Subject: Bomb-disposal robot for our response vans

We fit out vans for police bomb squads. We need a tracked bomb-disposal robot with an arm, driven from a distance, and would take 60 a year.

In the van the chassis stands in a floor tray 950 mm long and 650 mm wide; the folded arm may overhang the tray. Two officers lift the robot out, so it should weigh no more than 50 kg with its batteries. It then has to cover open ground at 1.8 m/s and climb stairs of 35 degrees.

The arm should reach 1,700 mm above the ground, and 1,200 mm beyond the robot's foremost point. It must lift 6 kg at full reach ahead and 40 kg close in, and take hold of objects 140 mm across. Squads also do fine work on small items of up to 1 kg, and can't drive back for a change of tool in between. The operator must see ahead, behind, and the work itself from outside the hand.

One charge should last 3 hours. Our vans keep 25.2 V lithium batteries, and crews must be able to change them on site with the tracks in place. Control is by radio or by cable. A stop button must cut all the drives, and the arm must then stay where it is. The robot is hosed down after use: IP66.

It has to mate with equipment that the squads already own:
- charger: two-pole M16 circular plug, 8 A
- control cable: eight-pole M16 circular plug
- add-on tools: 25-pole D-sub plug, screws 47.04 mm apart, 24 V and 3 A

Please tell us early if any of these targets pull against each other.

---

**What the brief asks of the drives**

I reckon with 55 kg, because the mass target looks hard to hold. That is 540 N.

- Stairs: 540 × sin 35° = 310 N of pull.
- Full reach: 6 kg on a long lever, plus the arm's own weight.
- Close in: 40 kg, or 392 N, on a short lever.

**Getting up stairs within the tray**

1. *Main tracks on a 644 wheelbase, with short tracked flippers on the front axle.* A longer fixed track would bridge the steps too, but the tray stops it at 950. The flippers add 247 of support when they are down and fold back beside the main tracks for transport. The chassis is then 828 long, or 834 with the rear axles at the end of their adjustment, and 584 wide over the flippers' screws.

2. *One geared motor per track, on the rear axle.* Each gives 14.5 N m at 235 rpm. On the band's pitch radius of 82, two give 2 × 14.5 / 0.082 = 354 N against 310, and 2.0 m/s.

3. *One shaft for both flippers.* Separate drives would add a second gear motor of 1.86 kg. If the whole weight stands on the flippers' tips, they need 540 × 0.247 = 133 N m. The motor's 55 N m through 18 and 46 teeth at 95% gives 133, with 170 at peak. With 6 kg in the jaws it could be 598 × 0.247 = 148, which only the peak covers; hence the stronger drive under the changes below.

4. *A pinion held on both sides.* At 170 N m the teeth push with 170 / 0.04025 = 4.2 kN, or 4.5 kN with the pressure angle. Overhung by 22.5 on the motor's 14 mm shaft, that would bend it at about 375 MPa, before its keyway is counted. The pinion therefore runs between two needle bearings, and the motor's shaft carries torque only.

**Reaching far and lifting close**

5. *Two equal links of 675, then the hand.* A single long link could not bring a load in close. The wrist stops 15° short of bringing the main gripper in line with the forearm, so its jaws' tips lie at most 1,661 from the shoulder, which sits 223 above the ground.

6. *A turret under the shoulder.* Aiming the arm by skidding the tracks would shake the object and needs floor space. The turret gives 48 N m. Swinging the stretched, loaded arm on a 10° side slope asks 232 × sin 10° = 40. At 35° it could ask 232 × sin 35° = 133, so above 10°, which its inertial unit measures, the controller stops tracks and turret until the arm is folded, and keeps it folded.

7. *Motors inside the joints.* Chains from the hull would keep weight off the arm, but they would have to cross joints and be sealed. The elbow's motor, reducer and brake weigh about 1.65 kg and cost the shoulder only 1.65 × 9.81 × 0.675 = 10.9 N m.

8. *Strain wave reducers, 160 to 1, with hollow shafts.* Supply, bus and video pass through the middle, so no loop hangs outside to snag.

| Axis | Needed, N m | Available, N m |
|---|---|---|
| Shoulder | 6 × 9.81 × 1.625 = 96, plus about 136 for the arm | 250 rated, 355 peak |
| Elbow, 40 kg | 392 × 0.45 = 177, plus about 36 | 250 rated, 355 peak |
| Wrist, 6 kg | 6 × 9.81 × 0.282 = 17, plus the hand's imbalance | 40 rated, 92 peak |
| Boom | at most 1.0 × 9.81 × 0.48 = 4.7 | 5 rated, 11 peak |

The wrist's size 20 reducer peaks at 92 N m, far too little for shoulder and elbow. They get size 32, good for a mean load of 281. The elbow's brake holds 2 × 160 = 320 N m. The elbow also has the shoulder's motor: one 10 shorter would save 0.3 kg, but is rated at 152 N m against 177 + 36 = 213, and repeated lifts would overheat it.

9. *Links of 45 × 2.5 tube in 6061.* At the shoulder's peak the stress is 355,000 / 3,361 = 106 MPa. Joint housings are 7075, because their walls are thin round the reducers.

**Two kinds of grip without driving back**

10. *A gripper at each end of the hand.* One gripper with loose tools would mean a trip back. Turning the wrist presents either end, and the two ends partly balance each other. Both grippers roll.

11. *Screw-driven fingers.* A self-locking M10 screw pulls a bronze crosshead with 3,950 N. Each main jaw presses with 3,950 / 2 × 27 / 133 = 401 N and has a rubber pad. With a friction of 0.5 that holds 401 N against 392, which is very little in hand. For twofold safety the jaws therefore lift 401 / 2 = 200 N, or 20 kg. The hand must then hang straight down: held level, it would ask 200 × 0.282 = 56 N m of the wrist's rated 40. Heavier loads hang by a handle or sling from a hook that is milled in one with the wrist block's floor. It lies right under the wrist's axis when the hand is held level, with the small gripper ahead. Its bar, 10 × 12, bends at 392 × 28 / 240 = 46 MPa at most, and its edges are rounded by hand for slings.

12. *A zoom camera on its own driven boom at the elbow.* It sees the jaws from outside. Six fixed cameras cover nose, tail and both grippers.

**Power, stop and water**

13. *Two 25.2 V, 17 Ah packs in side boxes inside the track loops.* In the hull they would take the electronics' room. They come out sideways between the track's runs. That takes ten lid screws and two pack screws a side, which is slow, but clamps the lid's foam all round.

14. *Two contactors in series cut every drive.* Spring brakes then hold the joints, and the turret's worm and the grip screws lock themselves.

15. *Lip seals on turning shafts; O-rings, gaskets or sealant on fixed faces.* The front deck carries the arm, so it sits metal to metal on sealant. The rear lid, the side boxes' lids and the radio hood carry little, so they lie on foam.

**Making 60 a year**

- Hull: 8 mm sides in 6061 and a folded 3 mm belly in 5052, laser-cut and TIG-welded. Welding pulls the hull out of true, so the sides carry 2 mm of stock and the deck's seat 1 mm. Both are milled, and the axle seats bored, afterwards.
- Housings, side boxes, brackets, palms and fingers: milled from billet or plate, with inside corners open to a cutter.
- Stub axles, wheel and flipper hubs, spindles and the joints' covers: turned in two chuckings, then drilled.
- Gears: turned and hobbed. The flipper pinion is case-hardened, with ground journals.
- Wheels, pulleys and tip wheels: moulded in PA6-GF30, since the 24 spokes of each wheel and pulley, 2 mm thick, would be slow to mill. All three need 0.6° of draft from a parting line in mid-track; wheels and pulleys also need steel sleeves under their screws. The moulds are not costed.
- Tracks: natural rubber, pressed as endless bands round a polyester ply.
- Radio hood: sintered PA12. Arm and boom tubes: sawn and drilled.
- Bought: motors, reducers, brakes, bearings, seals, encoders, cameras, packs, radio and computer.

**Assembly and service**

1. Weld and machine the hull; fit the tray of electronics.
2. Set in the flipper drive, push the shaft through, and fit track motors and stub axles.
3. Build the turret on the front deck; close deck and lid.
4. Build each joint on the bench, then join the arm from the turret outward, threading the cables.
5. Add boom, hand and grippers; plug the boards and close the joints.
6. Fit side boxes, wheels, tracks and flippers, then the packs.

The joints' driver boards are slotted, so they come off over the cables. The rear stubs are eccentric: a quarter turn moves the axle by 6 along the hull and takes up 12 of track.

**Check against the brief**

| Target | Verdict |
|---|---|
| Chassis 950 × 650 | Met: 834 × 584 at most |
| 50 kg | Missed: about 55 kg estimated |
| 1.8 m/s | Met by calculation: 2.0 |
| Stairs of 35° | Rated pull is 354 N against 310, before the tracks' losses; losses, grip and balance to be tested |
| 1,700 high | Met: 223 + 1,661 = 1,884 |
| 1,200 ahead | Met: about 1,350 beyond the stretched flippers |
| 6 kg at full reach | Not shown: 232 of the shoulder's 250 N m and 131 of the flippers' 133 rest on estimated masses, to be worked out part by part; balance to be tested once the flippers are longer |
| 40 kg close in | Met in part: above 20 kg only on the hook, by a handle or sling, with the upper arm upright and the load within 450 of the elbow. The hook's seat then rises to 303 at most, so a load that is taller with its handle or sling stays on the ground; balance and the view of the hook to be tested |
| 140 across | The jaws open to about 160 at their tips, but each leans by 23° on an object of 140; hold to be tested |
| Fine work, 1 kg | Second gripper; to be tested |
| Views ahead, behind and of the work | Seven cameras provided; the boom's view of the jaws past the arm to be tested |
| 3 hours | To be tested: 857 Wh allows 286 W on average |
| Batteries changed with tracks on | Met, with the flippers turned forward: the lid, 95 high, passes the 103 between rail and roller. Whether the vans' own packs fit the boxes, made for 360 × 68 × 40, is to be asked |
| Radio or cable; stop | Provided on the robot; to be tested with an operator's set, which is still to be chosen |
| IP66 | To be tested |
| Charger and control cable plugs | Met: M16 sockets, one with two poles for 10 A against 8, one with eight poles |
| Tool plug | Met but for the voltage: poles and current fit, and the socket is held by screw locks that take the plug's UNC 4-40 screws, whose holes plain screws would fill; plugs with M3 screws need locks with M3 inside. Full packs give 7 × 4.2 = 29.4 V: a 24 V converter must be added, unless the buyer's tools bear that |

The weak spots follow from my own choices, and stay open. Above 20 kg the arm lifts only what has a handle or sling. At full reach nearly all the weight stands on the flippers' tips, an estimated 131 N m of their 133, held by the brake. To the sides the robot would tip, so the controller must shorten the reach there. The 5 kg of excess mass comes from lifting 6 kg at full reach and 40 kg close in with motors in the joints: here the targets pull against each other, and the buyer must be asked before ordering.

**To be changed next**

None of this is in the model that follows yet, and all of it holds up its release.

1. Full reach: longer flippers, for which 1,350 − 1,200 = 150 is free; length and a stronger drive to be worked out.
2. Objects of 140: jaws that swivel to lie flat, on fingers that open wider; tan 23° = 0.42 nearly uses up the friction of 0.5.
3. Mass: 5 kg to be saved, where is to be worked out; failing that a ramp, so that nobody lifts 55 kg. Has the van room for one?
4. To ask the buyer: with 40 kg within 450 of the elbow, the wrist rises to 223 + 675 − √(675² − 450²) = 395 at most, and the hook's seat to 395 − 92 = 303. Do such loads take a handle or sling, and are they low enough with it to clear the ground under the hook? Do the vans' packs fit boxes made for 360 × 68 × 40, and do the add-on tools bear 29.4 V?
5. Tools and control: a 24 V converter for the tool socket, unless the tools bear 29.4 V; an operator's set, to be chosen.

design.py (build123d, millimetres) builds the pieces and their assembly, and ends with product, the parts list, where each made piece names the folder of its shop programs. Part 1 of 5:

FILE: design.py
"""REOD500 tracked EOD robot: hull, tracks, flippers, eight-axis arm with two grippers, camera boom."""
import math
from collections import defaultdict
from functools import cache
from types import SimpleNamespace as Sizes

from build123d import *


# ---------------------------------------------------------------- pose and main axes
# The hull's frame starts on the rear axle: x forward, y to the left, z up.
NOSE_UP = 5
WHEELBASE, FLIPPER_LENGTH = 644, 247
TURRET_X, SHOULDER_Z, LINK_LENGTH = 636, 131, 675
LINK_1_ANGLE, LINK_2_ANGLE, LINK_3_ANGLE, BOOM_ANGLE = 96.5, 93.5, 45, 33.5  # up from the hull's line
FIT, BOND, PRESS, TIGHT = 0.04, 0.2, 0.06, 0.01  # off a pilot, off a bonded spigot, on a pressed hub, at a bearing's ring
PLASTIC_PRESS, RUBBER_PRESS = 0.08, 0.7  # off a bearing's seat in plastics, on a rubber plug or bush
NIP = (0.1, 0.15)  # by which a crossed roller bearing's inner and outer ring stand proud of their seats, so that they are clamped at any width
CORD, CORD_GROOVE = 1.5, (2, 1.15)  # O-rings
GASKET_T, GASKET, FOAM = 0.8, 1, 1.2  # the gap that a flat seal fills; free thickness of soft rubber and of closed-cell foam
O_RINGS = {"stub": 44, "eccentric": 80, "turret": 118, "block": 47, "output": 52}  # bores
DOWEL = Sizes(d=5, length=16, lead=0.8, proud=7.5, tight=4.98, loose=5.02)  # hardened pins, and the reamed holes in which they stay and which they enter
DIAMOND_PIN = Sizes(length=19, shank=10, proud=8.8, head=4.94, land=1.5, flank=30, lead_in=0.5)  # it is captive between the output's dowel and the boss washer

# Metric screws: pitch, clearance hole, counterbore. Cap screws are 12.9. Every thread takes a medium locking compound, which is not listed
PITCH = {2: 0.4, 2.5: 0.45, 3: 0.5, 4: 0.7, 5: 0.8, 6: 1, 8: 1.25, 10: 1.5}
CLEAR = {2: 2.4, 2.5: 2.9, 3: 3.4, 4: 4.5, 5: 5.5, 6: 6.6, 8: 9}
COUNTERBORE, CLINCH_HOLE = {2: 4.5, 3: 6.5, 4: 8.2, 6: 11}, 4.2
X, Y, UP, DOWN = Vector(1, 0, 0), Vector(0, 1, 0), Vector(0, 0, 1), Vector(0, 0, -1)

# ---------------------------------------------------------------- hull
HULL_HALF, SIDE_T, BELLY_T, BELLY_BEND = 150, 8, 3, 3
INNER_HALF = HULL_HALF - SIDE_T
FACING = (2, 1)  # stock on the sides' outer faces and on the deck's seat, which are milled true in the welded hull
TAIL_X, NOSE_X, BELLY_Z, RIM_Z, HULL_SLOPE = -75, 712, -52, 44, 30
HULL_LINE = [(TAIL_X, RIM_Z), (TAIL_X, BELLY_Z + HULL_SLOPE), (TAIL_X + HULL_SLOPE, BELLY_Z),
             (NOSE_X - HULL_SLOPE, BELLY_Z), (NOSE_X, BELLY_Z + HULL_SLOPE), (NOSE_X, RIM_Z)]
FLOOR_Z = BELLY_Z + BELLY_T
BAR, SEAM_BAR, BAR_HOLES = 12, 25, (-60, 60)  # square cross bars, and the flat one on which both lid and deck seal
DECK_BAR = Sizes(high=14, holes=(-105, -35, 35, 105))  # the seam bar and the nose bar, under the deck
SEAM_X, LID_T, DECK_T = 525, 2, 8
LID_Z = RIM_Z + GASKET_T  # the lid lies on its gasket; the deck is bolted metal to metal on a seat of this height
RIM_BARS = (TAIL_X + BELLY_T + BAR / 2, NOSE_X - BELLY_T - BAR / 2)
SEAM_ROWS = (SEAM_X - BAR / 2, SEAM_X + BAR / 2)
FLOOR_BARS = (108, 462)
RIM_Y = HULL_HALF - SIDE_T / 2
POST_X, POST_TOP, POST_FOOT, POST_SCREW_SPAN = 320, 108, 9, 40
LID_EDGE_X, DECK_EDGE_X = (-45, 65, 175, 420, 505), (546, 594, 642, 690)
POST_SCREW_X = (POST_X - POST_SCREW_SPAN / 2, POST_X + POST_SCREW_SPAN / 2)
LID_SCREWS = [(x, s * RIM_Y) for x in LID_EDGE_X for s in (-1, 1)] + [(x, y) for x in (RIM_BARS[0], SEAM_ROWS[0]) for y in BAR_HOLES]
DECK_SCREWS = [(x, s * RIM_Y) for x in DECK_EDGE_X for s in (-1, 1)] + [(x, y) for x in (SEAM_ROWS[1], RIM_BARS[1]) for y in DECK_BAR.holes]
DECK_DOWELS = [(SEAM_ROWS[1], -70), (RIM_BARS[1], 70)]
POST_SCREWS = [(x, s * RIM_Y) for s in (-1, 1) for x in POST_SCREW_X]
WHIPS, WHIP_HOLE = [(-50, -122), (-50, 122)], 10.2
LIMITER = (4.3, 6)  # rings in the foam gaskets of the lids, on which their screws clamp
PANEL_Z, PANEL_HOLE = 10, 16.2  # sockets and camera in the tail
TAIL_PORTS = {"Camera": (0, 18.1), "Charge socket": (62, PANEL_HOLE), "Tether socket": (104, PANEL_HOLE), "Vent": (-104, PANEL_HOLE)}  # y, hole
LID_BUTTONS = {"Stop button": (62, -100), "Main switch": (62, -60)}  # low between the tracks, which guard them
CAMERA_D, CAMERA_LENGTH, CAMERA_HOLE, NOSE_CAMERA = 18, 26, 18.1, (NOSE_X, 0, 0)
HOOD = Sizes(x=(140, 300), half=75, high=32, slope=42, wall=2.5, screws=[(x, y) for x in (190, 291) for y in (-66, 66)], lead_hole=(282, 0), lead_d=22)
TRAY = Sizes(x=(98, 472), half=122, t=2, z=FLOOR_Z + BAR)
# Bought electronic units: middle, and length, width, height
UNITS = {"Track driver": ((160, 0), (80, 130, 28)), "Computer": ((412, -62), (84, 100, 30)),
         "Video encoder": ((412, 62), (84, 70, 22)), "Radio": ((228, 0), (80, 110, 22))}
CONTACTOR = Sizes(at=[(142, -96), (206, -96)], d=36, high=48, ears=46, studs=18)
BRAKE_RESISTOR = Sizes(at=(68, -80), size=(47.5, 98, 26), body=27, flange=3.7, holes=(37, 58))  # the belly is its heat sink
POWER_BOARD = Sizes(at=(298, 0), x=(-96, 70), half=55, holes=[(x, y) for x in (-91, -46, 65) for y in (-50, 50)],
                    plugs={"right battery": (-86, -34), "left battery": (-86, 34), "charge": (-52, 0), "feed": (-36, -2), "return": (-18, -2), "coils": (-32, -48),
                           "brake resistor": (-31, -15), "track supply": (-10, -42), "track bus": (0, 48), "stop": (-16, 48), "switch": (-31, 48),
                           "flippers": (32, -44), "shoulder": (32, 12), "arm": (32, 28), "turret": (32, 44), "flippers bus": (48, -48), "turret bus": (48, 48), "trunk": (64, 20),
                           "computer": (63, -28), "radio": (63, -8), "video": (63, 36)})
# Its sockets are on the side that faces up, or toward a joint's cover: radius, and degrees from the slot. The three for power lie flat, with their mouths along the rim.
DRIVER_BOARD = Sizes(d=82, slot=16, slot_at=-30, pcd=43, in_hull=[(285, -98), (285, 98)], room=11, mouths={"supply": -1, "next": 1, "motor": -1},
                     plugs={"supply": (32, 58), "next": (32, -58), "motor": (32, 180), "hall": (34.5, 210), "brake": (34.5, 228), "encoder": (34.5, 244),
                            "data": (13.5, 214), "onward": (25, 217), "bus": (25.5, 260), "camera": (14.5, 282)})
BOARD_T, STANDOFF, BOARD_SPACER = 1.6, 6, 12

# Side boxes with the batteries, and the rails under them
POD = Sizes(ribs=(96, 160, 224, 288, 356, 410, 464, 516), z=-3.5, half=47.5, depth=46, lip=12, end=12, wall=2.5, row=42, screw_x=(150, 280, 400, 490), rail_x=(170, 320, 440), boss=6)
POD_LID = Sizes(t=5, rib=4, panel=3, field=36, fine_bay=3, screw_x=(128, 192, 256, 370, 503), land=22, stay=(12, 66, 6), stay_x=(128, 192, 256, 393))
POD_SCREWS = [(x, POD.z + s * POD.row) for x in POD.screw_x for s in (-1, 1)]
POD_LID_SCREWS = [(x, s * POD.row) for x in POD_LID.screw_x for s in (-1, 1)]
STAY_SCREWS = [(POD_LID.screw_x[POD_LID.fine_bay], k * POD.row / 3) for k in range(-2, 3)]  # down the broad rib
BAY_SCREWS = [(x, y) for x in POD_LID.stay_x for _, y in (STAY_SCREWS[0], STAY_SCREWS[-1])]  # in the upper and lower panels
BATTERY = Sizes(x=306, size=(360, 68, 40), tab_span=376, lead=(306, 14))
SIDE_WINDOWS = Sizes(count=3, size=(110, 68), step=120)  # behind the side boxes
RAIL = Sizes(x=(88, 552), w=50, h=25, wall=2, strip_t=4, strip_x=(130, 260, 380, 510), nut=6)

# ---------------------------------------------------------------- running gear
# Along an axle, z starts at the hull's outer face.
WHEEL_R, TIP_R, WHEEL_TEETH, TIP_TEETH, SPOKES = 80, 44, 16, 9, 24
BAND, CLEAT_H, LUG_R, RIM_WALL, SPOKE_T, DRAFT = 4, 8, 6, 3.2, 2, 0.6
ROOT_R, TIP_WEB = 1, 3  # the fillet where the walls of a moulded wheel meet, and the tip wheel's web
PLY, FLIGHT = 0.8, 1.5  # the cord ply on the band's pitch line, and the grooves left by the mould's ribs that hold it there
TRACK_R = WHEEL_R + BAND + CLEAT_H
MAIN_TRACK = Sizes(r=WHEEL_R, span=WHEELBASE, cleats=56, z=(2, 78), lug=10)
FLIPPER_TRACK = Sizes(r=TIP_R, span=FLIPPER_LENGTH, cleats=28, z=(82, 122), lug=7)
STUB = Sizes(pilot=40, flange=72, t=5, pcd=58, end=69.5, bore=23, seal=28, bearings=(12, 59))
# The flipper shaft's bush lies in grease between two lip seals
FLIPPER_BUSH = Sizes(z=(45, 65), shoulder=21.5, seal=26, thrust=(20.2, 30, 1.5))
# A rear stub stands off the middle of its boss. Turned a quarter either way, it takes up or gives 12 of track, 3 a hole; the roller sets what lies between
ECCENTRIC = Sizes(throw=6, boss=78, depth=8.5, flange=105, pcd=94, holes=24)
HUB = Sizes(d=58, z=(12, 70), pcd=50, screws=6, ring=4, web=4, eye=38)
# Steel sleeves in wheels and pulleys bear the screws' clamp; a metal cup in each pulley takes the flipper track's pull to the hub
SLEEVE, CARRIER = (4.5, 7), Sizes(d=64, wall=2.5, floor=5, end=112, eye=35, spigot=3)
WHEEL_BEARING, TIP_BEARING, ROLL_BEARING = (30, 42, 7), (12, 28, 8), (40, 52, 7)
# Its hexagon has play in the gear motor's output, so that the wheel's bearings alone centre it
HALF_SHAFT = Sizes(d=20, waist=16, end=14.6, z=-25, across=13, play=0.2, mouth=15.2, hex_z=-10)
FLIPPER_SHAFT = Sizes(d=20, key=(6, 32), key_z=100, gear_key=(6, 56), lead_in=1.5)
FLIPPER_PLATE = Sizes(z=126, t=6, root=46, shift=6, waist=(185, 23), end=279, pcd=42)
TIP_BEARING_Z, TIP_SHOULDER = (86, 110), 1.2
ROLLER = Sizes(d=28, neck=14, z=WHEEL_R - 14, lift=31, axle=10, span=(1.6, 62))
# Flipper drive; its z starts on the motor's mounting face
FLIPPER_GEARS = Sizes(module=1.75, wheel=46, pinion=18, width=16, angle=195, z=17.5, hub=(35, (-10.5, 47.5)), set_screw=41, shaft=14, key=5)
MOTOR_PLATE = Sizes(y=-92, t=15, x=(-90, 52.5), z=(-48, 36), corner=17, leg=15, legs=[(44, 27), (44, -27)], pillars=[(-60, 28), (-81.5, -38)], dowel=10,
                    hole=7, pcd=52, motor=(62, 122), boss=2.5)
GEAR_BUSH = Sizes(d=39, length=16, flange=(47, 2))
# The pinion runs between two needle bearings, in the motor plate and in a bridge; the gear motor's shaft floats in it and gives it torque only.
NEEDLE_BEARING, NEEDLE_SEAT, NEEDLE_SUNK, BRIDGE_Z = (25, 32, 12), 31.97, 0.2, 35  # the seat is R6, for a drawn cup in aluminium
PINION_SLEEVE = Sizes(z=(3, 47.5), floor=41.5, counterbore=19, end_float=0.2, relief=(24.4, 1.1))
READER = Sizes(gap=1, hole=15.5, span=16, high=11)

# ---------------------------------------------------------------- turret
TURRET = Sizes(d=124, top=84, pilot=100, pcd=110, bearing=(60, 90, 13), bearing_z=46, land=68, table=(65, 78), bore=20, spigot=30, gear_pcd=45,
               slot=(15, (-49, 4), 9), step=(7, 72), cover_screws=[(-14, -14), (14, -14)], ring=81, ring_z=35)
TURRET_GEARS = Sizes(module=1.5, wheel=76, pinion=18, width=12, angle=120, z=18, shaft=12, key=4)
TURRET_MOTOR = Sizes(z=13, boss=34, mount=60, pcd=47, holes=(-75, 0, 75), tail=(6, 75, -23))
BRACKET = Sizes(y=-24, t=28, r=34, cap_pcd=60, foot=[(x, z) for x in (-26, 26) for z in (7, 21)])

# ---------------------------------------------------------------- arm joints
# z starts at a housing's output face and runs toward its cover; x runs along the link.
# rim: whose output bearing, retainer and seal it has. stator: outside, bore and the rotor's eye. ends: diameter and flat of the rotor shaft's ends.
OUTPUT = dict(rim="Large", d=98, bearing=(50, 80, 13), land=58, retainer_pcd=89, out_pcd=40, out_m=8, floor=8)
# core: whose spindle, reducer, motor and brake it has. Shoulder and elbow differ only in their housings.
SIZE_32 = dict(core="Heavy", spline=(110, 14), spline_pcd=100, spline_holes=16, m=5, cup=81.3, cup_room=85, boss=(52, 26), boss_pcd=40, boss_m=8, stator=(85, 63, 51),
               clamp=4, cup_depth=24, winding=5.5, brake=18, rotor_bearing=(25, 32, 4), ends=(24, 11.2), tube=(17, 15))
HEAVY, LARGE = Sizes(**OUTPUT, **SIZE_32, stack=23), Sizes(**OUTPUT, **SIZE_32, stack=23)
SMALL = Sizes(rim="Small", d=80, bearing=(40, 65, 10), land=45, retainer_pcd=71.5, out_pcd=32, out_m=4, floor=8,
              core="Small", spline=(70, 7.5), spline_pcd=62, spline_holes=12, m=3, cup=50.8, cup_room=54, boss=(32, 16), boss_pcd=24, boss_m=5, stator=(50, 35, 26), stack=14,
              clamp=3, cup_depth=21.5, winding=3.5, brake=13, rotor_bearing=(20, 27, 4), ends=(19.5, 9), tube=(14, 12))
# Eight M8 on dry faces and two pins pass a size 32 reducer's torque from cup to spindle, and as many from spindle to link.
# The spindle's spigot centres the cup; its pins are diamond pins with some play, which bear only the way it turns, if the faces slip.
OUTPUT_DOWELS, BOSS_WASHER_T = [(-21, 0), (21, 0)], 2
# Its circular spline slides down a relief into a short H7 seat. The ledge is bored with the output bearing's seat, and the spline's seat is turned true to it.
SPLINE_SEAT = Sizes(d=110.02, relief=110.6, lead_in=1.5, ledge=67)
JOINT = {"Heavy": HEAVY, "Large": LARGE, "Small": SMALL}
RETAINER_T, OUTPUT_FACE, OUTPUT_PILOT, BOSS_T, RATIO = 5, -6, 22, 5, 160
MOTOR = Sizes(plate=3, front=1, floor=6.5, hub=10, brake=54, reader=2, ring=(26, 2.3), bush=8, bush_play=0.12,
              play=0.08)  # off the pilots of can and plate: the wave generator centres them before their screws are tightened
COVER_T, COVER_ROOM = 6, 3.7
for j in JOINT.values():
    j.seat = j.bearing[2] + j.clamp + j.cup_depth
    j.motor = j.seat + j.spline[1]
    # The motor's z starts at the back of the circular spline.
    j.iron = (MOTOR.plate + 1 + j.winding, MOTOR.plate + 1 + j.winding + j.stack)
    j.rear = j.iron[1] + j.winding + 0.5
    j.back = j.rear + MOTOR.floor
    j.board = j.back + j.brake + MOTOR.reader + STANDOFF
    j.ceiling = j.motor + j.board + BOARD_T + DRIVER_BOARD.room
    j.length = round(j.ceiling - GASKET_T - COVER_ROOM)
CABLE_SHAFT = 11.5  # with the wire tubes, wide enough for the cables' plugs
NECK, NECK_T, COLLAR, SPIGOT = 60, 50, 8, 50
LINK_TUBE, HEAD_TUBE, BOOM_TUBE = (45, 2.5), (40, 2), (35, 2)
SPIGOT_WALL, TUBE_M = 4, 3
DRUM, ELBOW_DRUM, DRUM_WALL, THIN_WALL = 100, 115, 6, 2.2  # the elbow's drum is as long as its motor and brake ask
# Behind its output the shoulder's drum swells round a size 32 reducer, and its cover is deep
SHOULDER = Sizes(swell=(116, 26), flange=(122, 8), neck=49, reach=62, half=26, end=92, wall=2.5)
HEAVY.length = SHOULDER.neck + NECK_T
# The elbow's drum is thin round its reducer. A rim carries the cover's threads, and a rib the cables' way past the circular spline
ELBOW = Sizes(swell=26, reach=66, rib=(6, 104), shaft=(58, 100), rim=10, spigot=9, plug=(13, 6))
# name: joint size, where its neck starts, drum under the cover
HOUSINGS = {"Shoulder": ("Heavy", SHOULDER.neck, SHOULDER.flange[0]), "Elbow": ("Large", 0, ELBOW_DRUM), "Wrist": ("Small", 0, DRUM)}
ELBOW_HUB = Sizes(d=70, pocket=54, pcd=61, cable_bore=29)
BOOM = Sizes(foot=(56, (10, 51)), z=32, neck=34, collar=6, spigot=40, lead=(8, 38.5), head=429, head_size=(48, 60), hood=(46, 49), skirt=38, window=26, bush=6.5)
BOOM_DRIVE = Sizes(d=48, z=(-12, 33), flange=5, output=32, pilot=(14, 2), pcd=24, bore=9)  # its z starts on the elbow hub

# ---------------------------------------------------------------- wrist block and link 3
# x runs along link 3 from the wrist axis, y lies in the arm's plane, z points away from the wrist.
BLOCK = Sizes(x=(-80, 72), half=33, z=(-40, 27), wall=3, end_wall=12, box=62, camera_box=-10, motor_box=-52, port=46, top=38,
              end_screws=[(y, z) for y in (-26, 26) for z in (-26, 19)], cameras=[(46, 11), (46, -33)], camera_pad=(-46, -45),
              panel_screws=[(x, y) for x in (-74, 66) for y in (-17, 17)], box_screws=[(-74, 54), (66, -48)],
              bulkhead=(30, 40), bulkhead_screws=(20, -48), nose=16, tail=12, collar=16, spigot=40, driver=(-35, 44), thin_floor=3.5, pad=24, seal=42)
GRIP_DRIVER, VIDEO_HUB, VIDEO_HUB_AT, SLIP_RING = (18, 21, 45), (60, 26, 14), (-12, -43), (12.5, 24)
BLOCK_PANEL = (104, 22, 0.8)  # sunk in the cover, between its screws
HOOK = Sizes(x=(-30, -14, 14, 24), seat=-92, lip=-84, low=-104, t=10)  # under the wrist's axis, for loads above 20 kg
# D-sub of shell size B to IEC 60807-3: its cut-out, its holes 47.04 apart, its rear shell, its sealing frame and cap, and its screw locks' hexagon, height and stud
TOOL_SOCKET = Sizes(at=(-4, -47), window=(42.3, 11.4), screws=[(-23.52, 0), (23.52, 0)], shell=(41.3, 10.7), flange=(57, 17), cap=(41, 15), lock=(4.75, 5, 6))
ROLL_GEARS = Sizes(module=1, wheel=56, pinion=22, width=10, shaft=8, key=3, pcd=22, pilot=16, motor_pcd=26, motor_pilot=20)
PALM_X, HEAD_PALM_X = -122, 478
HEAD = Sizes(x=(411, 447), half=(46, 26), spigot=35, flat=14.5, bore=25, chamber=42, bearing=(30, 46, 8), cap=3, camera=35, swell=58, boss=(48, 6), seal=(35, 42), seal_z=1.7,
             screws=[(a, b) for a in (-22, 22) for b in (-20, 20)], motor=(28, 80), motor_pcd=19, motor_pilot=12, tang=(4, 8), lead=(16.2, 2.2), bush=5.2, cross=(5.2, 8), slip_ring=(36, 14, 12))
# A gripper's x runs from the back of its palm to the jaw tips; the fingers open along y.
GRIPPER = {
    "Main": Sizes(back=8, length=44, half=56, finger=30, cheek=5, tongue=12, pivot=(27, 44), pin=(21, 17), pin_d=8, prong=5, nut=14, screw=10,
                  drive=(32, 96), drive_pilot=18, drive_pcd=26, drive_m=3, mount=(23, 10.5), mount_m=4, swing=27,
                  root=11, bow=(92, 66, 62), hollow=(90, 42), heel=(126, 134), jaw=(128, 160, 196), jaw_y=(11, 23), jaw_w=36, pad=2, jaw_m=4, eyes=[(60, 46), (104, 37)],
                  slots=(44, 120, 18, [0])),
    "Small": Sizes(back=6, length=30, half=32, finger=34, cheek=4, tongue=10, pivot=(20, 24), pin=(17, 11), pin_d=6, prong=4, nut=11, screw=6,
                   drive=(22, 54), drive_pilot=10, drive_pcd=17, drive_m=2, mount=(14, 10), mount_m=3, swing=11,
                   root=7, bow=(42, 31, 60), hollow=(44, 40), heel=(88, 96), jaw=(94, 116, 154), jaw_y=(6, 13), jaw_w=32, pad=0, jaw_m=3, eyes=[],
                   slots=(36, 80, 7, [-8.5, 8.5])),
}
FINGER_PLAY, JAW_GAP = 0.4, 0.1


# ---------------------------------------------------------------- sketches and features that many pieces share
def sin(degrees):
    return math.sin(math.radians(degrees))


def cos(degrees):
    return math.cos(math.radians(degrees))


def polar(radius, angle):
    return radius * cos(angle), radius * sin(angle)


def ring_of(pcd, count, start=0):
    return [polar(pcd / 2, start + 360 * k / count) for k in range(count)]


def on(z, points):
    return [(x, y, z) for x, y in points]


def facing(points, out):
    """A place at each point, with its z along out."""
    return [Plane(point, z_dir=out).location for point in points]


def centres(gears):
    return gears.module * (gears.wheel + gears.pinion) / 2


def inner_ring(bearing):
    """Where a ball bearing's inner ring ends."""
    return round(bearing[0] + 0.32 * (bearing[1] - bearing[0]), 1)


def seats(bearing, tight=TIGHT):
    """A bearing's shaft seat, housing bore and width."""
    return round(bearing[0] + TIGHT, 2), round(bearing[1] - tight, 2), bearing[2]


def tap_depth(m):
    return 2 * m + 1.5


def half_section(*corners):
    """The half section of a round piece, from corners (diameter, z) or (diameter, z, chamfer)."""
    points, line = [Vector(c[0] / 2, 0, c[1]) for c in corners], []
    for k, (corner, point) in enumerate(zip(corners, points)):
        beside = (points[k - 1], points[(k + 1) % len(points)])
        line += [point + (other - point).normalized() * corner[2] for other in beside] if len(corner) > 2 else [point]
    return Face(Wire.make_polygon(line))


def outline(*corners):
    """A flat outline, from corners (x, y) or (x, y, radius)."""
    with BuildSketch() as shape:
        with BuildLine():
            Polyline(*[c[:2] for c in corners], close=True)
        make_face()
        for x, y, radius in [c for c in corners if len(c) > 2]:
            fillet(shape.vertices().sort_by_distance((x, y, 0))[0], radius)
    return shape.sketch


def teardrop(radius, reach, half, back=0):
    """A circle that runs out along its tangents to a straight end."""
    lean = math.degrees(math.atan2(half, reach) + math.acos(radius / math.hypot(reach, half)))
    x, y = polar(radius, lean)
    with BuildSketch() as shape:
        with BuildLine():
            Polyline((x + back, -y), (reach + back, -half), (reach + back, half), (x + back, y))
            ThreePointArc((x + back, y), (back - radius, 0), (x + back, -y))
        make_face()
    return shape.sketch


def involute(module, teeth, backlash=0.1):
    """A spur gear's outline, 20 degrees, with a tooth on +x."""
    pitch = module * teeth / 2
    base, root, tip = pitch * cos(20), pitch - 1.25 * module, pitch + module
    roll = lambda r: math.degrees(math.tan(a := math.acos(min(base / r, 1))) - a)
    half = lambda r: 90 / teeth - math.degrees(backlash / 2 / pitch) + roll(pitch) - roll(r)
    start = max(base, root)
    radii = (start, start + 0.4 * (tip - start), tip)
    edges = []
    for k in range(teeth):
        at, after = 360 * k / teeth, 360 * (k + 1) / teeth
        for side in (-1, 1):
            edges.append(Edge.make_three_point_arc(*[polar(r, at + side * half(r)) for r in radii]))
            if root < base:
                edges.append(Edge.make_line(polar(root, at + side * half(base)), polar(base, at + side * half(base))))
        edges.append(Edge.make_line(polar(tip, at - half(tip)), polar(tip, at + half(tip))))
        edges.append(Edge.make_line(polar(root, at + half(start)), polar(root, after - half(start))))
    return Face(Wire(edges))


def disc(d, z0, z1, at=(0, 0), mode=Mode.ADD):
    with Locations((*at, (z0 + z1) / 2)):
        Cylinder(d / 2, abs(z1 - z0), mode=mode)


def slab(xs, ys, zs, mode=Mode.ADD):
    with Locations((sum(xs) / 2, sum(ys) / 2, sum(zs) / 2)):
        Box(*(abs(b - a) for a, b in (xs, ys, zs)), mode=mode)


def drill(points, out, d, depth, mode=Mode.SUBTRACT):
    with Locations(*facing(points, out)):
        Cylinder(d / 2, depth, align=(Align.CENTER, Align.CENTER, Align.MAX), mode=mode)


def countersink(points, out, d, mouth):
    with Locations(*facing(points, out)):
        Cone(d / 2, mouth / 2, (mouth - d) / 2, align=(Align.CENTER, Align.CENTER, Align.MAX), mode=Mode.SUBTRACT)


def bore(points, out, d, depth):
    """A seat or pilot bore with its lead-in."""
    drill(points, out, d, depth)
    countersink(points, out, d, d + 1)


def tap(points, out, m, depth=None):
    """A blind thread, with the tap drill's hole two pitches deeper."""
    depth = depth or tap_depth(m)
    drill(points, out, m, depth)
    drill(points, out, round(m - PITCH[m], 2), depth + 2 * PITCH[m])


def sunk(points, out, m, depth):
    """Holes for ISO 10642 screws."""
    drill(points, out, CLEAR[m], depth)
    countersink(points, out, CLEAR[m], 2.24 * m + 0.1)


def counterbored(points, out, m, depth, head):
    drill(points, out, CLEAR[m], depth)
    drill(points, out, COUNTERBORE[m], head)


def face_groove(name, z, at=(0, 0)):
    """An O-ring's groove in a face that looks down."""
    (width, deep), middle = CORD_GROOVE, O_RINGS[name] + CORD
    section = half_section((middle - width, z), (middle + width, z), (middle + width, z + deep), (middle - width, z + deep))
    revolve(Pos(*at, 0) * section, Axis((*at, 0), UP), mode=Mode.SUBTRACT)


def keyway(shaft, key, z0, z1, side=1):
    """A hub's keyway to DIN 6885, toward +x or -x."""
    slab((0, side * (shaft / 2 + key / 2 - 0.2)), (-key / 2, key / 2), (z0, z1), Mode.SUBTRACT)


def key_seat(shaft, key, z, way=X):
    """A shaft's keyway to DIN 6885; key is (width, length)."""
    with BuildSketch(Plane(way * (shaft / 2 - key[0] / 2 - 0.5) + UP * z, x_dir=UP, z_dir=way)) as seat:
        SlotOverall(key[1], key[0])
    extrude(seat.sketch, key[0], mode=Mode.SUBTRACT)


def spigot_bore(tube):
    return tube[0] - 2 * (tube[1] + SPIGOT_WALL)


def tube_spigot(start, out, tube, collar, length, bore_depth, screw_way=UP, cable_bore=None):
    """A collar and the spigot on which a tube is bonded and screwed, with the cables' way through both."""
    start, d = Vector(start), tube[0] - 2 * tube[1] - BOND
    end = collar + length
    corners = [(0, 0), (tube[0] + 1, 0), (tube[0] + 1, collar), (d, collar)] if collar else [(0, 0), (d, 0)]
    place = Plane(start, z_dir=out).location
    revolve(place * half_section(*corners, (d, end, 0.5), (0, end)), Axis(start, out))
    bore([start + out * end], out, cable_bore or spigot_bore(tube), end + bore_depth)
    drill([start + out * (collar + length / 2) + screw_way * d / 2], screw_way, TUBE_M, d)


# ---------------------------------------------------------------- hull
def unit_screws(name):
    (x, y), (length, width, _) = UNITS[name]
    return [(x + a * (length / 2 - 5), y + b * (width / 2 - 5)) for a in (-1, 1) for b in (-1, 1)]


def driver_holes(slot_at):
    return ring_of(DRIVER_BOARD.pcd, 3, slot_at + 60)


BRAKE_SCREWS = driver_holes(0)  # a joint's driver board stands on them
HULL_DRIVERS = [(at, math.copysign(90, at[1])) for at in DRIVER_BOARD.in_hull]  # their slots point outward


def hull_board_holes():
    boards = [(POWER_BOARD.at, POWER_BOARD.holes)] + [(at, driver_holes(angle)) for at, angle in HULL_DRIVERS]
    return [(x + a, y + b) for (x, y), holes in boards for a, b in holes]


BATTERY_SCREWS = [(BATTERY.x + s * BATTERY.tab_span / 2, POD.z) for s in (-1, 1)]
MOTOR_PLATE_SCREWS = [(WHEELBASE + x, z) for x, z in MOTOR_PLATE.legs + MOTOR_PLATE.pillars]
RESISTOR_HOLES = [(a * BRAKE_RESISTOR.holes[0] / 2, b * BRAKE_RESISTOR.holes[1] / 2) for a in (-1, 1) for b in (-1, 1)]
RESISTOR_SCREWS = [(BRAKE_RESISTOR.at[0] + x, BRAKE_RESISTOR.at[1] + y) for x, y in RESISTOR_HOLES]
STUB_SCREWS = ring_of(STUB.pcd, 4, 45)
ECCENTRIC_AT = (0, -ECCENTRIC.throw)
ECCENTRIC_SCREWS = [(x, y - ECCENTRIC.throw) for x, y in ring_of(ECCENTRIC.pcd, 4, 45)]
CONTACTOR_SCREWS = [(x + s * CONTACTOR.ears / 2, y) for x, y in CONTACTOR.at for s in (-1, 1)]
TRAY_SCREWS = [(x, y) for x in FLOOR_BARS for y in BAR_HOLES]
TRAY_NUTS = hull_board_holes() + CONTACTOR_SCREWS + [p for name in UNITS if name != "Radio" for p in unit_screws(name)]


def hull_side(motor_plate):
    """Its outer face, on which the stubs stand, is milled square to their bores after welding."""
    with BuildPart() as side:
        extrude(outline(HULL_LINE[0], *[(*corner, BELLY_BEND + BELLY_T) for corner in HULL_LINE[1:-1]], HULL_LINE[-1]), SIDE_T, dir=UP)
        slab((SEAM_X, NOSE_X), (RIM_Z, LID_Z), (0, SIDE_T))  # the deck's seat
        drill([(*ECCENTRIC_AT, SIDE_T)], UP, ECCENTRIC.boss, SIDE_T)
        drill([(WHEELBASE, 0, SIDE_T)], UP, STUB.pilot, SIDE_T)
        with BuildSketch(), Locations((BATTERY.x, POD.z)), GridLocations(SIDE_WINDOWS.step, 0, SIDE_WINDOWS.count, 1):
            RectangleRounded(*SIDE_WINDOWS.size, 10)
        extrude(amount=SIDE_T, mode=Mode.SUBTRACT)
        drill(on(SIDE_T, ECCENTRIC_SCREWS + [(WHEELBASE + x, y) for x, y in STUB_SCREWS]), UP, 5, SIDE_T)
        drill(on(SIDE_T, POD_SCREWS + BATTERY_SCREWS), UP, 4, SIDE_T)
        if motor_plate:  # wide holes, in which the flipper motor plate finds its place on the shaft
            drill(on(SIDE_T, MOTOR_PLATE_SCREWS), UP, MOTOR_PLATE.hole, SIDE_T)
        tap([(x, RIM_Z, SIDE_T / 2) for x in LID_EDGE_X + POST_SCREW_X] + [(x, LID_Z, SIDE_T / 2) for x in DECK_EDGE_X], Y, 4)
    return side.part


@cache
def make_hull_side():
    return hull_side(False)


@cache
def make_drive_side():
    """The right hull side, which carries the flipper drive."""
    return hull_side(True)


@cache
def make_belly():
    """Tail, floor and nose in one bent sheet."""
    shift = BELLY_T * math.tan(math.radians(22.5))
    inward = [(BELLY_T, 0), (BELLY_T, shift), (shift, BELLY_T), (-shift, BELLY_T), (-BELLY_T, shift), (-BELLY_T, 0)]
    inside = [(x + a, z + b) for (x, z), (a, b) in zip(HULL_LINE, inward)][::-1]
    bent = lambda line, radius: [line[0], *[(*corner, radius) for corner in line[1:-1]], line[-1]]
    with BuildPart() as belly:
        extrude(Plane.XZ * outline(*bent(HULL_LINE, BELLY_BEND + BELLY_T), *bent(inside, BELLY_BEND)), INNER_HALF, both=True)
        for y, hole in TAIL_PORTS.values():
            drill([(TAIL_X, y, PANEL_Z)], -X, hole, BELLY_T)
        drill([NOSE_CAMERA], X, CAMERA_HOLE, BELLY_T)
        sunk(on(BELLY_Z, RESISTOR_SCREWS), DOWN, 4, BELLY_T)
    return belly.part


@cache
def make_cross_bar():
    with BuildPart() as bar:
        Box(BAR, 2 * INNER_HALF, BAR, align=(Align.CENTER, Align.CENTER, Align.MAX))
        tap([(0, y, 0) for y in BAR_HOLES], UP, 4, 9.1)
    return bar.part


def deck_bar(width, row, dowel):
    """A bar under the deck, with a row of threads and a dowel's hole; z = 0 is the deck's seat."""
    Box(width, 2 * INNER_HALF, DECK_BAR.high, align=(Align.CENTER, Align.CENTER, Align.MAX))
    tap([(row, y, 0) for y in DECK_BAR.holes], UP, 4)
    drill([(row, dowel[1], 0)], UP, DOWEL.tight, DECK_BAR.high)


@cache
def make_seam_bar():
    """Welded tight to both sides, it closes the seam between lid and deck from below."""
    with BuildPart() as bar:
        deck_bar(SEAM_BAR, SEAM_ROWS[1] - SEAM_X, DECK_DOWELS[0])
        slab((-SEAM_BAR, 0), (-INNER_HALF, INNER_HALF), (-GASKET_T, 0), Mode.SUBTRACT)  # for the lid's gasket
        tap([(SEAM_ROWS[0] - SEAM_X, y, -GASKET_T) for y in BAR_HOLES], UP, 4)
    return bar.part


@cache
def make_nose_bar():
    with BuildPart() as bar:
        deck_bar(BAR, 0, DECK_DOWELS[1])
    return bar.part


@cache
def make_lid_gasket():
    with BuildPart() as gasket:
        slab((TAIL_X, SEAM_X), (-HULL_HALF, HULL_HALF), (0, FOAM))
        slab((RIM_BARS[0] + BAR / 2, SEAM_X - SEAM_BAR / 2), (BAR - HULL_HALF, HULL_HALF - BAR), (0, FOAM), Mode.SUBTRACT)
        drill(on(FOAM, LID_SCREWS + POST_SCREWS), UP, LIMITER[1], FOAM)
    return gasket.part


@cache
def make_rear_lid():
    with BuildPart() as lid:
        extrude(outline((TAIL_X, -HULL_HALF, 2), (SEAM_X - 0.3, -HULL_HALF), (SEAM_X - 0.3, HULL_HALF), (TAIL_X, HULL_HALF, 2)), LID_T)
        drill(on(LID_T, LID_SCREWS + POST_SCREWS), UP, CLEAR[4], LID_T)
        drill(on(LID_T, WHIPS), UP, WHIP_HOLE, LID_T)
        drill(on(LID_T, LID_BUTTONS.values()), UP, PANEL_HOLE, LID_T)
        drill(on(LID_T, HOOD.screws), UP, CLEAR[3], LID_T)
        drill(on(LID_T, [HOOD.lead_hole]), UP, HOOD.lead_d, LID_T)
        drill(on(LID_T, unit_screws("Radio")), UP, CLINCH_HOLE, LID_T)
    return lid.part


TURRET_MOTOR_AT = polar(centres(TURRET_GEARS), TURRET_GEARS.angle)
TURRET_MOTOR_HOLES = [polar(TURRET_MOTOR.pcd / 2, angle) for angle in TURRET_MOTOR.holes]
TURRET_SCREWS = ring_of(TURRET.pcd, 8, 22.5)


def turret_motor_screws():
    holes = [polar(TURRET_MOTOR.pcd / 2, TURRET_GEARS.angle + angle) for angle in TURRET_MOTOR.holes]
    return [(TURRET_MOTOR_AT[0] + x, TURRET_MOTOR_AT[1] + y) for x, y in holes]


def reader_screws(ring, way=1):
    return [(way * (ring / 2 + READER.gap + READER.hole), s * READER.span / 2) for s in (-1, 1)]


@cache
def make_front_deck():
    about_turret = lambda points: [(TURRET_X + x, y, DECK_T) for x, y in points]
    with BuildPart() as deck:
        extrude(outline((SEAM_X, -HULL_HALF), (NOSE_X, -HULL_HALF, 2), (NOSE_X, HULL_HALF, 2), (SEAM_X, HULL_HALF)), DECK_T)
        bore(about_turret([(0, 0)]), UP, TURRET.pilot, DECK_T)
        drill(on(DECK_T, DECK_SCREWS), UP, CLEAR[4], DECK_T)
        drill(on(DECK_T, DECK_DOWELS), UP, DOWEL.loose, DECK_T)
        drill(about_turret(turret_motor_screws()), UP, CLEAR[5], DECK_T)
        drill(about_turret(TURRET_SCREWS), UP, 5, DECK_T)
        drill(about_turret(reader_screws(TURRET.ring, -1)), UP, 3, DECK_T)
    return deck.part


@cache
def make_radio_hood():
    (x0, x1), wall = HOOD.x, HOOD.wall
    with BuildPart() as hood:
        extrude(Plane.XZ * outline((x0, 0), (x1, 0), (x1, HOOD.high, 6), (x0 + HOOD.slope, HOOD.high, 14), (x0, 4)), HOOD.half, both=True)
        room = outline((x0 + wall, 0), (x1 - wall, 0), (x1 - wall, HOOD.high - wall, 3.5), (x0 + HOOD.slope + 0.8, HOOD.high - wall, 11.5), (x0 + wall, 2.6))
        extrude(Plane.XZ * room, HOOD.half - wall, both=True, mode=Mode.SUBTRACT)
        drill(on(-GASKET_T, HOOD.screws), DOWN, 8, HOOD.high - 1, Mode.ADD)  # the bosses stand on the lid
        drill(on(-GASKET_T, HOOD.screws), DOWN, 2.3, 13)  # for thread-forming screws
    return hood.part


@cache
def make_hood_gasket():
    (x0, x1), half = HOOD.x, HOOD.half
    with BuildPart() as gasket:
        slab(HOOD.x, (-half, half), (0, FOAM))
        slab((x0 + 5, x1 - 5), (16 - half, half - 16), (0, FOAM), Mode.SUBTRACT)
        drill(on(FOAM, HOOD.screws), UP, 8.2, FOAM)
    return gasket.part


@cache
def make_tray():
    with BuildPart() as tray:
        extrude(outline(*[(x, y * TRAY.half, 6) for x, y in zip((*TRAY.x, *TRAY.x[::-1]), (-1, -1, 1, 1))]), TRAY.t)
        with BuildSketch(), Locations((POWER_BOARD.at[0] + sum(POWER_BOARD.x) / 2, 0)):  # a window under the power board
            RectangleRounded(136, 84, 8)
        extrude(amount=TRAY.t, mode=Mode.SUBTRACT)
        drill(on(TRAY.t, TRAY_SCREWS), UP, CLEAR[4], TRAY.t)
        drill(on(TRAY.t, TRAY_NUTS), UP, CLINCH_HOLE, TRAY.t)
    return tray.part


@cache
def make_power_board():
    with BuildPart() as board:
        slab(POWER_BOARD.x, (-POWER_BOARD.half, POWER_BOARD.half), (0, BOARD_T))
        drill(on(BOARD_T, POWER_BOARD.holes), UP, 3.2, BOARD_T)
    return board.part


@cache
def make_driver_board():
    """The slot lets it come off over the cables that run through a joint."""
    d, slot = DRIVER_BOARD.d, DRIVER_BOARD.slot
    with BuildPart() as board:
        disc(d, 0, BOARD_T)
        disc(slot, 0, BOARD_T, mode=Mode.SUBTRACT)
        with Locations(Rot(0, 0, DRIVER_BOARD.slot_at)):
            slab((0, d), (-slot / 2, slot / 2), (0, BOARD_T), Mode.SUBTRACT)
        drill(on(BOARD_T, driver_holes(DRIVER_BOARD.slot_at)), UP, 3.2, BOARD_T)
    return board.part


def pod_room():
    """The inside of a side box: its walls bulge round each screw."""
    (x0, x1), r = (POD.ribs[0] + POD.wall, POD.ribs[-1] - POD.wall), 7.5
    wall, crest = POD.half - POD.wall, POD.row - POD.boss

    def edge(side, xs):
        return [c for x in sorted(xs) for c in ((x - 16, POD.z + side * wall, r), (x - 6, POD.z + side * crest, 6), (x + 6, POD.z + side * crest, 6), (x + 16, POD.z + side * wall, r))]

    low, high = POD.z - wall, POD.z + wall
    return outline((x0, low, r - 0.3), *edge(-1, POD.screw_x)[:-2], (x1, POD.z - crest, r), (x1, POD.z + crest, r), *edge(1, POD.screw_x)[::-1][2:], (x0, high, r - 0.3))


def pod_rim(z=0):
    return outline(*[(x, z + s * POD.half, 3) for x, s in ((POD.ribs[0], -1), (POD.ribs[-1], -1), (POD.ribs[-1], 1), (POD.ribs[0], 1))])


def pod_window(z=0):
    """The opening through which the pack comes out, with the track on."""
    x0, x1, half = POD.ribs[0] + POD.end, POD.ribs[-1] - POD.end, POD.row - POD.boss
    return outline(*[(x, z + s * half, 7.5) for x, s in ((x0, -1), (x1, -1), (x1, 1), (x0, 1))])


@cache
def make_right_pod():
    """The frame of a side box: it stays on the hull, metal to metal, and carries the rail."""
    with BuildPart() as pod:
        extrude(pod_rim(POD.z), POD.depth)
        extrude(pod_room(), POD.depth - POD.lip, dir=UP, mode=Mode.SUBTRACT)
        extrude(pod_window(POD.z), POD.depth, dir=UP, mode=Mode.SUBTRACT)
        counterbored(on(POD.depth, POD_SCREWS), UP, 4, POD.depth, 4.2)
        tap([(x, POD.z + y, POD.depth) for x, y in POD_LID_SCREWS], UP, 4, 8)
        tap([(x, POD.z - POD.half, sum(MAIN_TRACK.z) / 2) for x in POD.rail_x], -Y, 4, 9.1)
    return pod.part


@cache
def make_left_pod():
    with BuildPart() as pod:
        add(make_right_pod())
        mirror(about=Plane.XY, mode=Mode.REPLACE)
    return pod.part


@cache
def make_pod_lid():
    lid = POD_LID
    with BuildPart() as part:
        extrude(pod_rim(), lid.t)
        with BuildSketch(Plane.XY.offset(lid.t)):  # the grid of ribs; a broad one stands in front of the fine bay
            for bay, (start, end) in enumerate(zip(POD.ribs, POD.ribs[1:])):
                rows = 5 if bay == lid.fine_bay else 3
                step = (2 * lid.field + lid.rib) / rows
                start += lid.rib if bay == 0 else lid.land if bay == lid.fine_bay + 1 else lid.rib / 2
                end -= lid.rib if end == POD.ribs[-1] else lid.rib / 2
                with Locations(((start + end) / 2, 0)), GridLocations(0, step, 1, rows):
                    RectangleRounded(end - start, step - lid.rib, 3.2)
        extrude(amount=-lid.panel, mode=Mode.SUBTRACT)
        drill(on(lid.t, POD_LID_SCREWS + STAY_SCREWS + BAY_SCREWS), UP, CLEAR[4], lid.t)
    return part.part


@cache
def make_pack_stay():
    """Stands behind the lid, and keeps the long pack from bowing out."""
    width, length, t = POD_LID.stay
    with BuildPart() as stay:
        slab((-width / 2, width / 2), (-length / 2, length / 2), (0, t))
        drill([(0, y, t) for _, y in STAY_SCREWS], UP, 4, t)
    return stay.part


@cache
def make_pod_gasket():
    with BuildPart() as gasket:
        extrude(pod_rim(), FOAM)
        extrude(pod_window(), FOAM, dir=UP, mode=Mode.SUBTRACT)
        drill(on(FOAM, POD_LID_SCREWS), UP, LIMITER[1], FOAM)
    return gasket.part


@cache
def make_rail():
    with BuildPart() as rail:
        slab(RAIL.x, (-RAIL.w / 2, RAIL.w / 2), (0, RAIL.h))
        slab(RAIL.x, (RAIL.wall - RAIL.w / 2, RAIL.w / 2 - RAIL.wall), (RAIL.wall, RAIL.h - RAIL.wall), Mode.SUBTRACT)
        drill([(x, 0, RAIL.h) for x in POD.rail_x], UP, CLEAR[4], RAIL.wall)
        drill([(x, 0, 0) for x in POD.rail_x], DOWN, 9, RAIL.wall)  # the screws and their key go through here
        bore([(x, 0, 0) for x in RAIL.strip_x], DOWN, RAIL.nut, RAIL.wall)  # for rivet nuts
    return rail.part


@cache
def make_wear_strip():
    with BuildPart() as strip:
        extrude(outline(*[(x, s * RAIL.w / 2, 5) for x, s in zip((*RAIL.x, *RAIL.x[::-1]), (-1, -1, 1, 1))]), RAIL.strip_t)
        sunk([(x, 0, 0) for x in RAIL.strip_x], DOWN, 4, RAIL.strip_t)
    return strip.part


@cache
def make_roller_post():
    """Carries the roller under the track's upper run; raising it in the slot takes out the 3 of slack between two holes of the drive stub."""
    top, half, foot = POST_TOP - LID_Z - LID_T, 12, POST_SCREW_SPAN / 2 + 7
    with BuildPart() as post:
        extrude(outline((-foot, 0), (foot, 0), (foot, POST_FOOT, 1), (half, POST_FOOT, 3), (half, top, 8), (-half, top, 8), (-half, POST_FOOT, 3), (-foot, POST_FOOT, 1)), SIDE_T)
        with BuildSketch():
            with Locations((0, ROLLER.z - LID_Z - LID_T + ROLLER.lift / 2)):
                SlotCenterToCenter(ROLLER.lift, CLEAR[6], rotation=90)
        extrude(amount=SIDE_T, mode=Mode.SUBTRACT)
        drill([(x - POST_X, POST_FOOT, SIDE_T / 2) for x in POST_SCREW_X], Y, CLEAR[4], POST_FOOT)
    return post.part

@cache
def make_roller():
    start, end = MAIN_TRACK.z[0] + MAIN_TRACK.lug + 3, MAIN_TRACK.z[1] - MAIN_TRACK.lug - 3
    eye, first, last = ROLLER.axle + 0.2, ROLLER.span[0] + 0.2, ROLLER.span[1] - 0.2
    with BuildPart() as roller:
        revolve(half_section((eye, first, 0.3), (ROLLER.neck, first, 0.5), (ROLLER.neck, start), (ROLLER.d, start, 1), (ROLLER.d, end, 1),
                             (ROLLER.neck, end, 0.5), (ROLLER.neck, last), (eye, last)), Axis.Z)
    return roller.part


@cache
def make_roller_axle():
    (first, last), d, head = ROLLER.span, ROLLER.axle, ROLLER.neck - 0.5
    with BuildPart() as axle:
        revolve(half_section((0, first), (d, first, 0.3), (d, last), (head, last), (head, last + 3, 0.5), (0, last + 3)), Axis.Z)
        tap([(0, 0, first)], DOWN, 6)
    return axle.part


# ---------------------------------------------------------------- tracks and wheels
def cleat_places(track, phase):
    """(x, y, outward angle) of each cleat's root on the band's inner face; one stands at phase on the large wheel."""
    lean = math.degrees(math.acos((WHEEL_R - track.r) / track.span))
    straight = track.span * sin(lean)
    large, small = (math.radians(2 * angle) * (r + BAND / 2) for angle, r in ((180 - lean, WHEEL_R), (lean, track.r)))
    whole, found = large + small + 2 * straight, []
    first = math.radians((phase - lean) % (360 / WHEEL_TEETH)) * (WHEEL_R + BAND / 2)
    for k in range(track.cleats):
        s = (first + k * whole / track.cleats) % whole
        if s < large:
            x, r, angle, run = 0, WHEEL_R, lean + (360 - 2 * lean) * s / large, 0
        elif s < large + straight:
            x, r, angle, run = 0, WHEEL_R, -lean, s - large
        elif s < large + straight + small:
            x, r, angle, run = track.span, track.r, -lean + 2 * lean * (s - large - straight) / small, 0
        else:
            x, r, angle, run = track.span, track.r, lean, s - large - straight - small
        found.append((x + r * cos(angle) - run * sin(angle), r * sin(angle) + run * cos(angle), angle))
    return found


CLEAT = [(BAND - 1, -5.4), (BAND + CLEAT_H, -2.5), (BAND + CLEAT_H, 2.5), (BAND - 1, 5.4)]
WHEEL_PHASE = -90 - NOSE_UP


def flipper_clearance(down):
    """How high the lowest cleat of the flippers is above the floor."""
    slope = NOSE_UP - down
    heights = [(x + a * cos(angle) - b * sin(angle)) * sin(slope) + (y + a * sin(angle) + b * cos(angle)) * cos(slope)
               for x, y, angle in cleat_places(FLIPPER_TRACK, WHEEL_PHASE + down) for a, b in CLEAT]
    return TRACK_R + WHEELBASE * sin(NOSE_UP) + min(heights)


FLIPPER_DOWN = min((k / 50 for k in range(1250, 1450)), key=lambda down: abs(flipper_clearance(down) - 0.03))


def band_line(track, grow):
    lean = math.degrees(math.acos((WHEEL_R - track.r) / track.span))
    (a, b), (c, d) = polar(WHEEL_R + grow, lean), polar(track.r + grow, lean)
    with BuildSketch() as line:
        with BuildLine():
            ThreePointArc((a, b), (-WHEEL_R - grow, 0), (a, -b))
            Line((a, -b), (track.span + c, -d))
            ThreePointArc((track.span + c, -d), (track.span + track.r + grow, 0), (track.span + c, d))
            Line((track.span + c, d), (a, b))
        make_face()
    return line.sketch


def track_lugs(track, phase):
    """The sections of the drive and guide lugs, which stand by turns at the lower and at the upper edge."""
    rows = []
    for first in (0, 1):
        with BuildSketch() as row:
            with Locations(*[Location((x, y), angle) for x, y, angle in cleat_places(track, phase)[first::2]]):
                Circle(LUG_R)
            add(band_line(track, 1), mode=Mode.INTERSECT)
        rows.append(row.sketch)
    return rows


def make_cord_ply(track):
    """Carries the track's pull, and keeps it from shrinking; it is drawn taut over ribs of the mould's core."""
    half = (track.z[1] - track.z[0]) / 2
    with BuildPart() as ply:
        extrude(Pos(0, 0, -half) * (band_line(track, (BAND + PLY) / 2) - band_line(track, (BAND - PLY) / 2)), 2 * half - 2, dir=UP)
    return ply.part


def make_track(track, phase):
    """An endless band with cleats outside and lugs inside."""
    half = (track.z[1] - track.z[0]) / 2
    with BuildSketch() as section:
        add(band_line(track, BAND))
        with Locations(*[Location((x, y), angle) for x, y, angle in cleat_places(track, phase)]):
            Polygon(*CLEAT, align=None)
        add(band_line(track, 0), mode=Mode.SUBTRACT)
        with Locations(*[Location((x, y), angle) for x, y, angle in cleat_places(track, phase + 180 / WHEEL_TEETH)]):
            Rectangle(BAND - PLY + 0.2, FLIGHT, mode=Mode.SUBTRACT)
    lower, upper = track_lugs(track, phase)
    with BuildPart() as belt:
        extrude(section.sketch, half, both=True)
        extrude((Pos(0, 0, -half) * lower).faces() + (Pos(0, 0, half - track.lug) * upper).faces(), track.lug, dir=UP)
        add(make_cord_ply(track), mode=Mode.SUBTRACT)
    return belt.part


@cache
def make_main_track():
    return make_track(MAIN_TRACK, WHEEL_PHASE)


@cache
def make_flipper_track():
    return make_track(FLIPPER_TRACK, WHEEL_PHASE + FLIPPER_DOWN)


# The wheels are moulded; their moulds part in the middle of the track.
def parting(track):
    return sum(track.z) / 2


def drafted(d, start, z, way=-1):
    """The corner at z of a face that has the diameter d at start; an outer face shrinks from there, a bore (way 1) widens."""
    return round(d + way * 2 * abs(z - start) * math.tan(math.radians(DRAFT)), 2), z


def notched_rim(track, radius, teeth):
    """A wheel's crowned rim, notched at both edges for the track's lugs."""
    z0, z1, middle, outer, inner = track.z[0] + 0.5, track.z[1] - 0.5, parting(track), 2 * radius, 2 * (radius - RIM_WALL)
    revolve(half_section(drafted(inner, middle, z0, 1), drafted(outer, middle, z0), (outer, middle), drafted(outer, middle, z1), drafted(inner, middle, z1, 1), (inner, middle)), Axis.Z)
    for z, out in ((z0, DOWN), (z1, UP)):
        with Locations(*facing(on(z, ring_of(outer, teeth)), out)):
            Cone(LUG_R + 0.6, LUG_R + 1, track.lug, align=(Align.CENTER, Align.CENTER, Align.MAX), mode=Mode.SUBTRACT)


def spokes(track, inner, hub):
    """Thin radial spokes that span hub (z0, z1) at their root, and the room between the lugs at their tip; they are filleted into hub and rim."""
    middle, tip, reach = parting(track), WHEEL_R - 2, 45
    blade = Plane.XZ * outline((inner, hub[0]), (tip, track.z[0] + track.lug + 1), (tip, track.z[1] - track.lug - 1), (inner, hub[1]))
    thin = drafted(SPOKE_T, 0, reach)[0]
    section = Plane.YZ * outline(*[(s * t / 2, middle + s * z) for s in (1, -1) for t, z in ((thin, -reach), (SPOKE_T, 0), (thin, reach))])
    spoke = Solid.extrude(Pos(0, -SPOKE_T, 0) * blade.face(), Y * 2 * SPOKE_T) & Solid.extrude(section.face(), X * WHEEL_R)
    with PolarLocations(0, SPOKES, 180 / SPOKES):
        add(spoke)
    fillet([edge for edge in edges(Select.NEW) if edge.length > 2 * SPOKE_T], ROOT_R)


WHEEL_SCREWS = ring_of(HUB.pcd, HUB.screws)
WEB_Z, WHEEL_EYE = HUB.z[1] + HUB.ring, HUB.eye + 0.2


@cache
def make_wheel():
    face, middle, sleeve, seat, eye = WEB_Z + HUB.web, parting(MAIN_TRACK), HUB.d + 7, HUB.d + 0.2, WHEEL_EYE
    with BuildPart() as wheel:
        notched_rim(MAIN_TRACK, WHEEL_R, WHEEL_TEETH)
        revolve(half_section((*drafted(seat, WEB_Z, HUB.z[0], 1), 0.5), drafted(sleeve, middle, HUB.z[0]), (sleeve, middle), (*drafted(sleeve, middle, face), 1),
                             drafted(eye, WEB_Z, face, 1), (eye, WEB_Z), (seat, WEB_Z)), Axis.Z)
        spokes(MAIN_TRACK, HUB.d / 2 + 2, (HUB.z[0] + 1, face - 2))
        drill(on(face, WHEEL_SCREWS), UP, SLEEVE[1] - PLASTIC_PRESS, HUB.web)
    return wheel.part


PULLEY_FLOOR = WEB_Z + 2 * HUB.web


@cache
def make_flipper_pulley():
    back, face, middle, sleeve = WEB_Z + HUB.web, FLIPPER_TRACK.z[1], parting(FLIPPER_TRACK), CARRIER.d + 7
    seat, eye = CARRIER.d - PLASTIC_PRESS, WHEEL_EYE
    with BuildPart() as pulley:
        notched_rim(FLIPPER_TRACK, WHEEL_R, WHEEL_TEETH)
        revolve(half_section(drafted(eye, PULLEY_FLOOR, back, 1), drafted(sleeve, middle, back), (sleeve, middle), (*drafted(sleeve, middle, face), 0.5),
                             (seat + 1, face), (seat, CARRIER.end), (seat, PULLEY_FLOOR), (eye, PULLEY_FLOOR)), Axis.Z)
        spokes(FLIPPER_TRACK, CARRIER.d / 2 + 2, (FLIPPER_TRACK.z[0], face - 2))
        drill(on(PULLEY_FLOOR, WHEEL_SCREWS), UP, SLEEVE[1] - PLASTIC_PRESS, HUB.web)
    return pulley.part


@cache
def make_pulley_carrier():
    """Backs the pulley's hub under its track, and stands on the steel sleeves; its spigot enters the wheel spacer."""
    c, start, floor = CARRIER, WEB_Z - CARRIER.spigot, PULLEY_FLOOR + CARRIER.floor
    with BuildPart() as carrier:
        revolve(half_section((c.eye, start), (HUB.eye - FIT, start, 0.4), (HUB.eye - FIT, PULLEY_FLOOR), (c.d, PULLEY_FLOOR, 0.8), (c.d, c.end, 0.3),
                             (c.d - 2 * c.wall, c.end, 0.3), (c.d - 2 * c.wall, floor), (c.eye, floor, 0.5)), Axis.Z)
        drill(on(floor, WHEEL_SCREWS), UP, CLEAR[4], c.floor)
    return carrier.part


@cache
def make_tip_wheel():
    (z0, z1), (_, seat, width) = (FLIPPER_TRACK.z[0] + 0.5, FLIPPER_TRACK.z[1] - 0.5), seats(TIP_BEARING, PLASTIC_PRESS)
    (first, last), middle, hub, web = TIP_BEARING_Z, parting(FLIPPER_TRACK), seat + 6, 2 * TIP_R - 4
    below, above, eye = middle - TIP_WEB / 2, middle + TIP_WEB / 2, seat - 2 * TIP_SHOULDER
    with BuildPart() as wheel:
        notched_rim(FLIPPER_TRACK, TIP_R, TIP_TEETH)
        revolve(half_section((seat + 1, z0), drafted(hub, middle, z0), (hub, below), (web, below), (web, above), (hub, above), drafted(hub, middle, z1), (seat + 1, z1),
                             (seat, last + width), (seat, last), drafted(eye, middle, last, 1), (eye, middle), drafted(eye, middle, first + width, 1), (seat, first + width), (seat, first)), Axis.Z)
        fillet(wheel.edges().filter_by_position(Axis.Z, below, above).filter_by(lambda edge: abs(edge.center().Z - middle) > 1), TIP_WEB / 2)
    return wheel.part


def circlip_groove(d, z):
    """The corners of a DIN 471 groove that starts at z."""
    root, width = {12: (11.5, 1.1), 30: (28.6, 1.6)}[round(d)]
    return (d, z), (root, z), (root, z + width), (d, z + width)


def stub_spindle():
    """The corners of a stub's section from its flange's outer face, over the bearing seats, to its end."""
    first, last = STUB.bearings[0], STUB.bearings[1] + WHEEL_BEARING[2]
    d, shoulder = seats(WHEEL_BEARING)[0], inner_ring(WHEEL_BEARING) - 0.3
    return [(shoulder, STUB.t), (shoulder, first), (d, first), *circlip_groove(d, last), (d, STUB.end, 0.5)]


@cache
def make_stub_axle():
    b = FLIPPER_BUSH
    inside = [(b.seal, STUB.end, 0.3), (b.seal, b.z[1]), (STUB.bore, b.z[1], 0.3), (STUB.bore, b.z[0]), (b.shoulder, b.z[0]), (b.shoulder, 0), (STUB.seal, 0), (STUB.seal, -5, 0.5)]
    with BuildPart() as stub:
        revolve(half_section((STUB.pilot - FIT, -5, 0.5), (STUB.pilot - FIT, 0), (STUB.flange, 0, 0.5), (STUB.flange, STUB.t, 0.5), *stub_spindle(), *inside), Axis.Z)
        drill(on(STUB.t, STUB_SCREWS), UP, CLEAR[5], STUB.t)
        face_groove("stub", 0)
    return stub.part


@cache
def make_drive_stub():
    """A rear stub: it carries the track motor, and turns in the hull side to tighten the track. Its four screws are reached between the spokes."""
    c, recess = ECCENTRIC, 3 - ECCENTRIC.depth
    with BuildPart() as stub:
        revolve(Pos(*ECCENTRIC_AT, 0) * half_section((0, -c.depth), (c.boss - FIT, -c.depth, 0.5), (c.boss - FIT, 0), (c.flange, 0), (c.flange, STUB.t), (0, STUB.t)), Axis((*ECCENTRIC_AT, 0), UP))
        disc(STUB.pilot, -c.depth, STUB.t, mode=Mode.SUBTRACT)
        revolve(half_section((STUB.pilot, -c.depth, 0.5), (STUB.pilot + 4, -c.depth), (STUB.pilot + 4, STUB.t), *stub_spindle(),
                             (STUB.bore, STUB.end, 0.5), (STUB.bore, 0), (STUB.seal, 0), (STUB.seal, recess, 0.5), (STUB.pilot, recess)), Axis.Z)
        countersink([(0, 0, -c.depth)], DOWN, STUB.pilot, STUB.pilot + 1)
        drill(on(STUB.t, STUB_SCREWS), UP, CLEAR[5], STUB.t + c.depth)
        drill([(x, y - c.throw, STUB.t) for x, y in ring_of(c.pcd, c.holes)], UP, CLEAR[5], STUB.t)
        face_groove("eccentric", 0, ECCENTRIC_AT)
    return stub.part
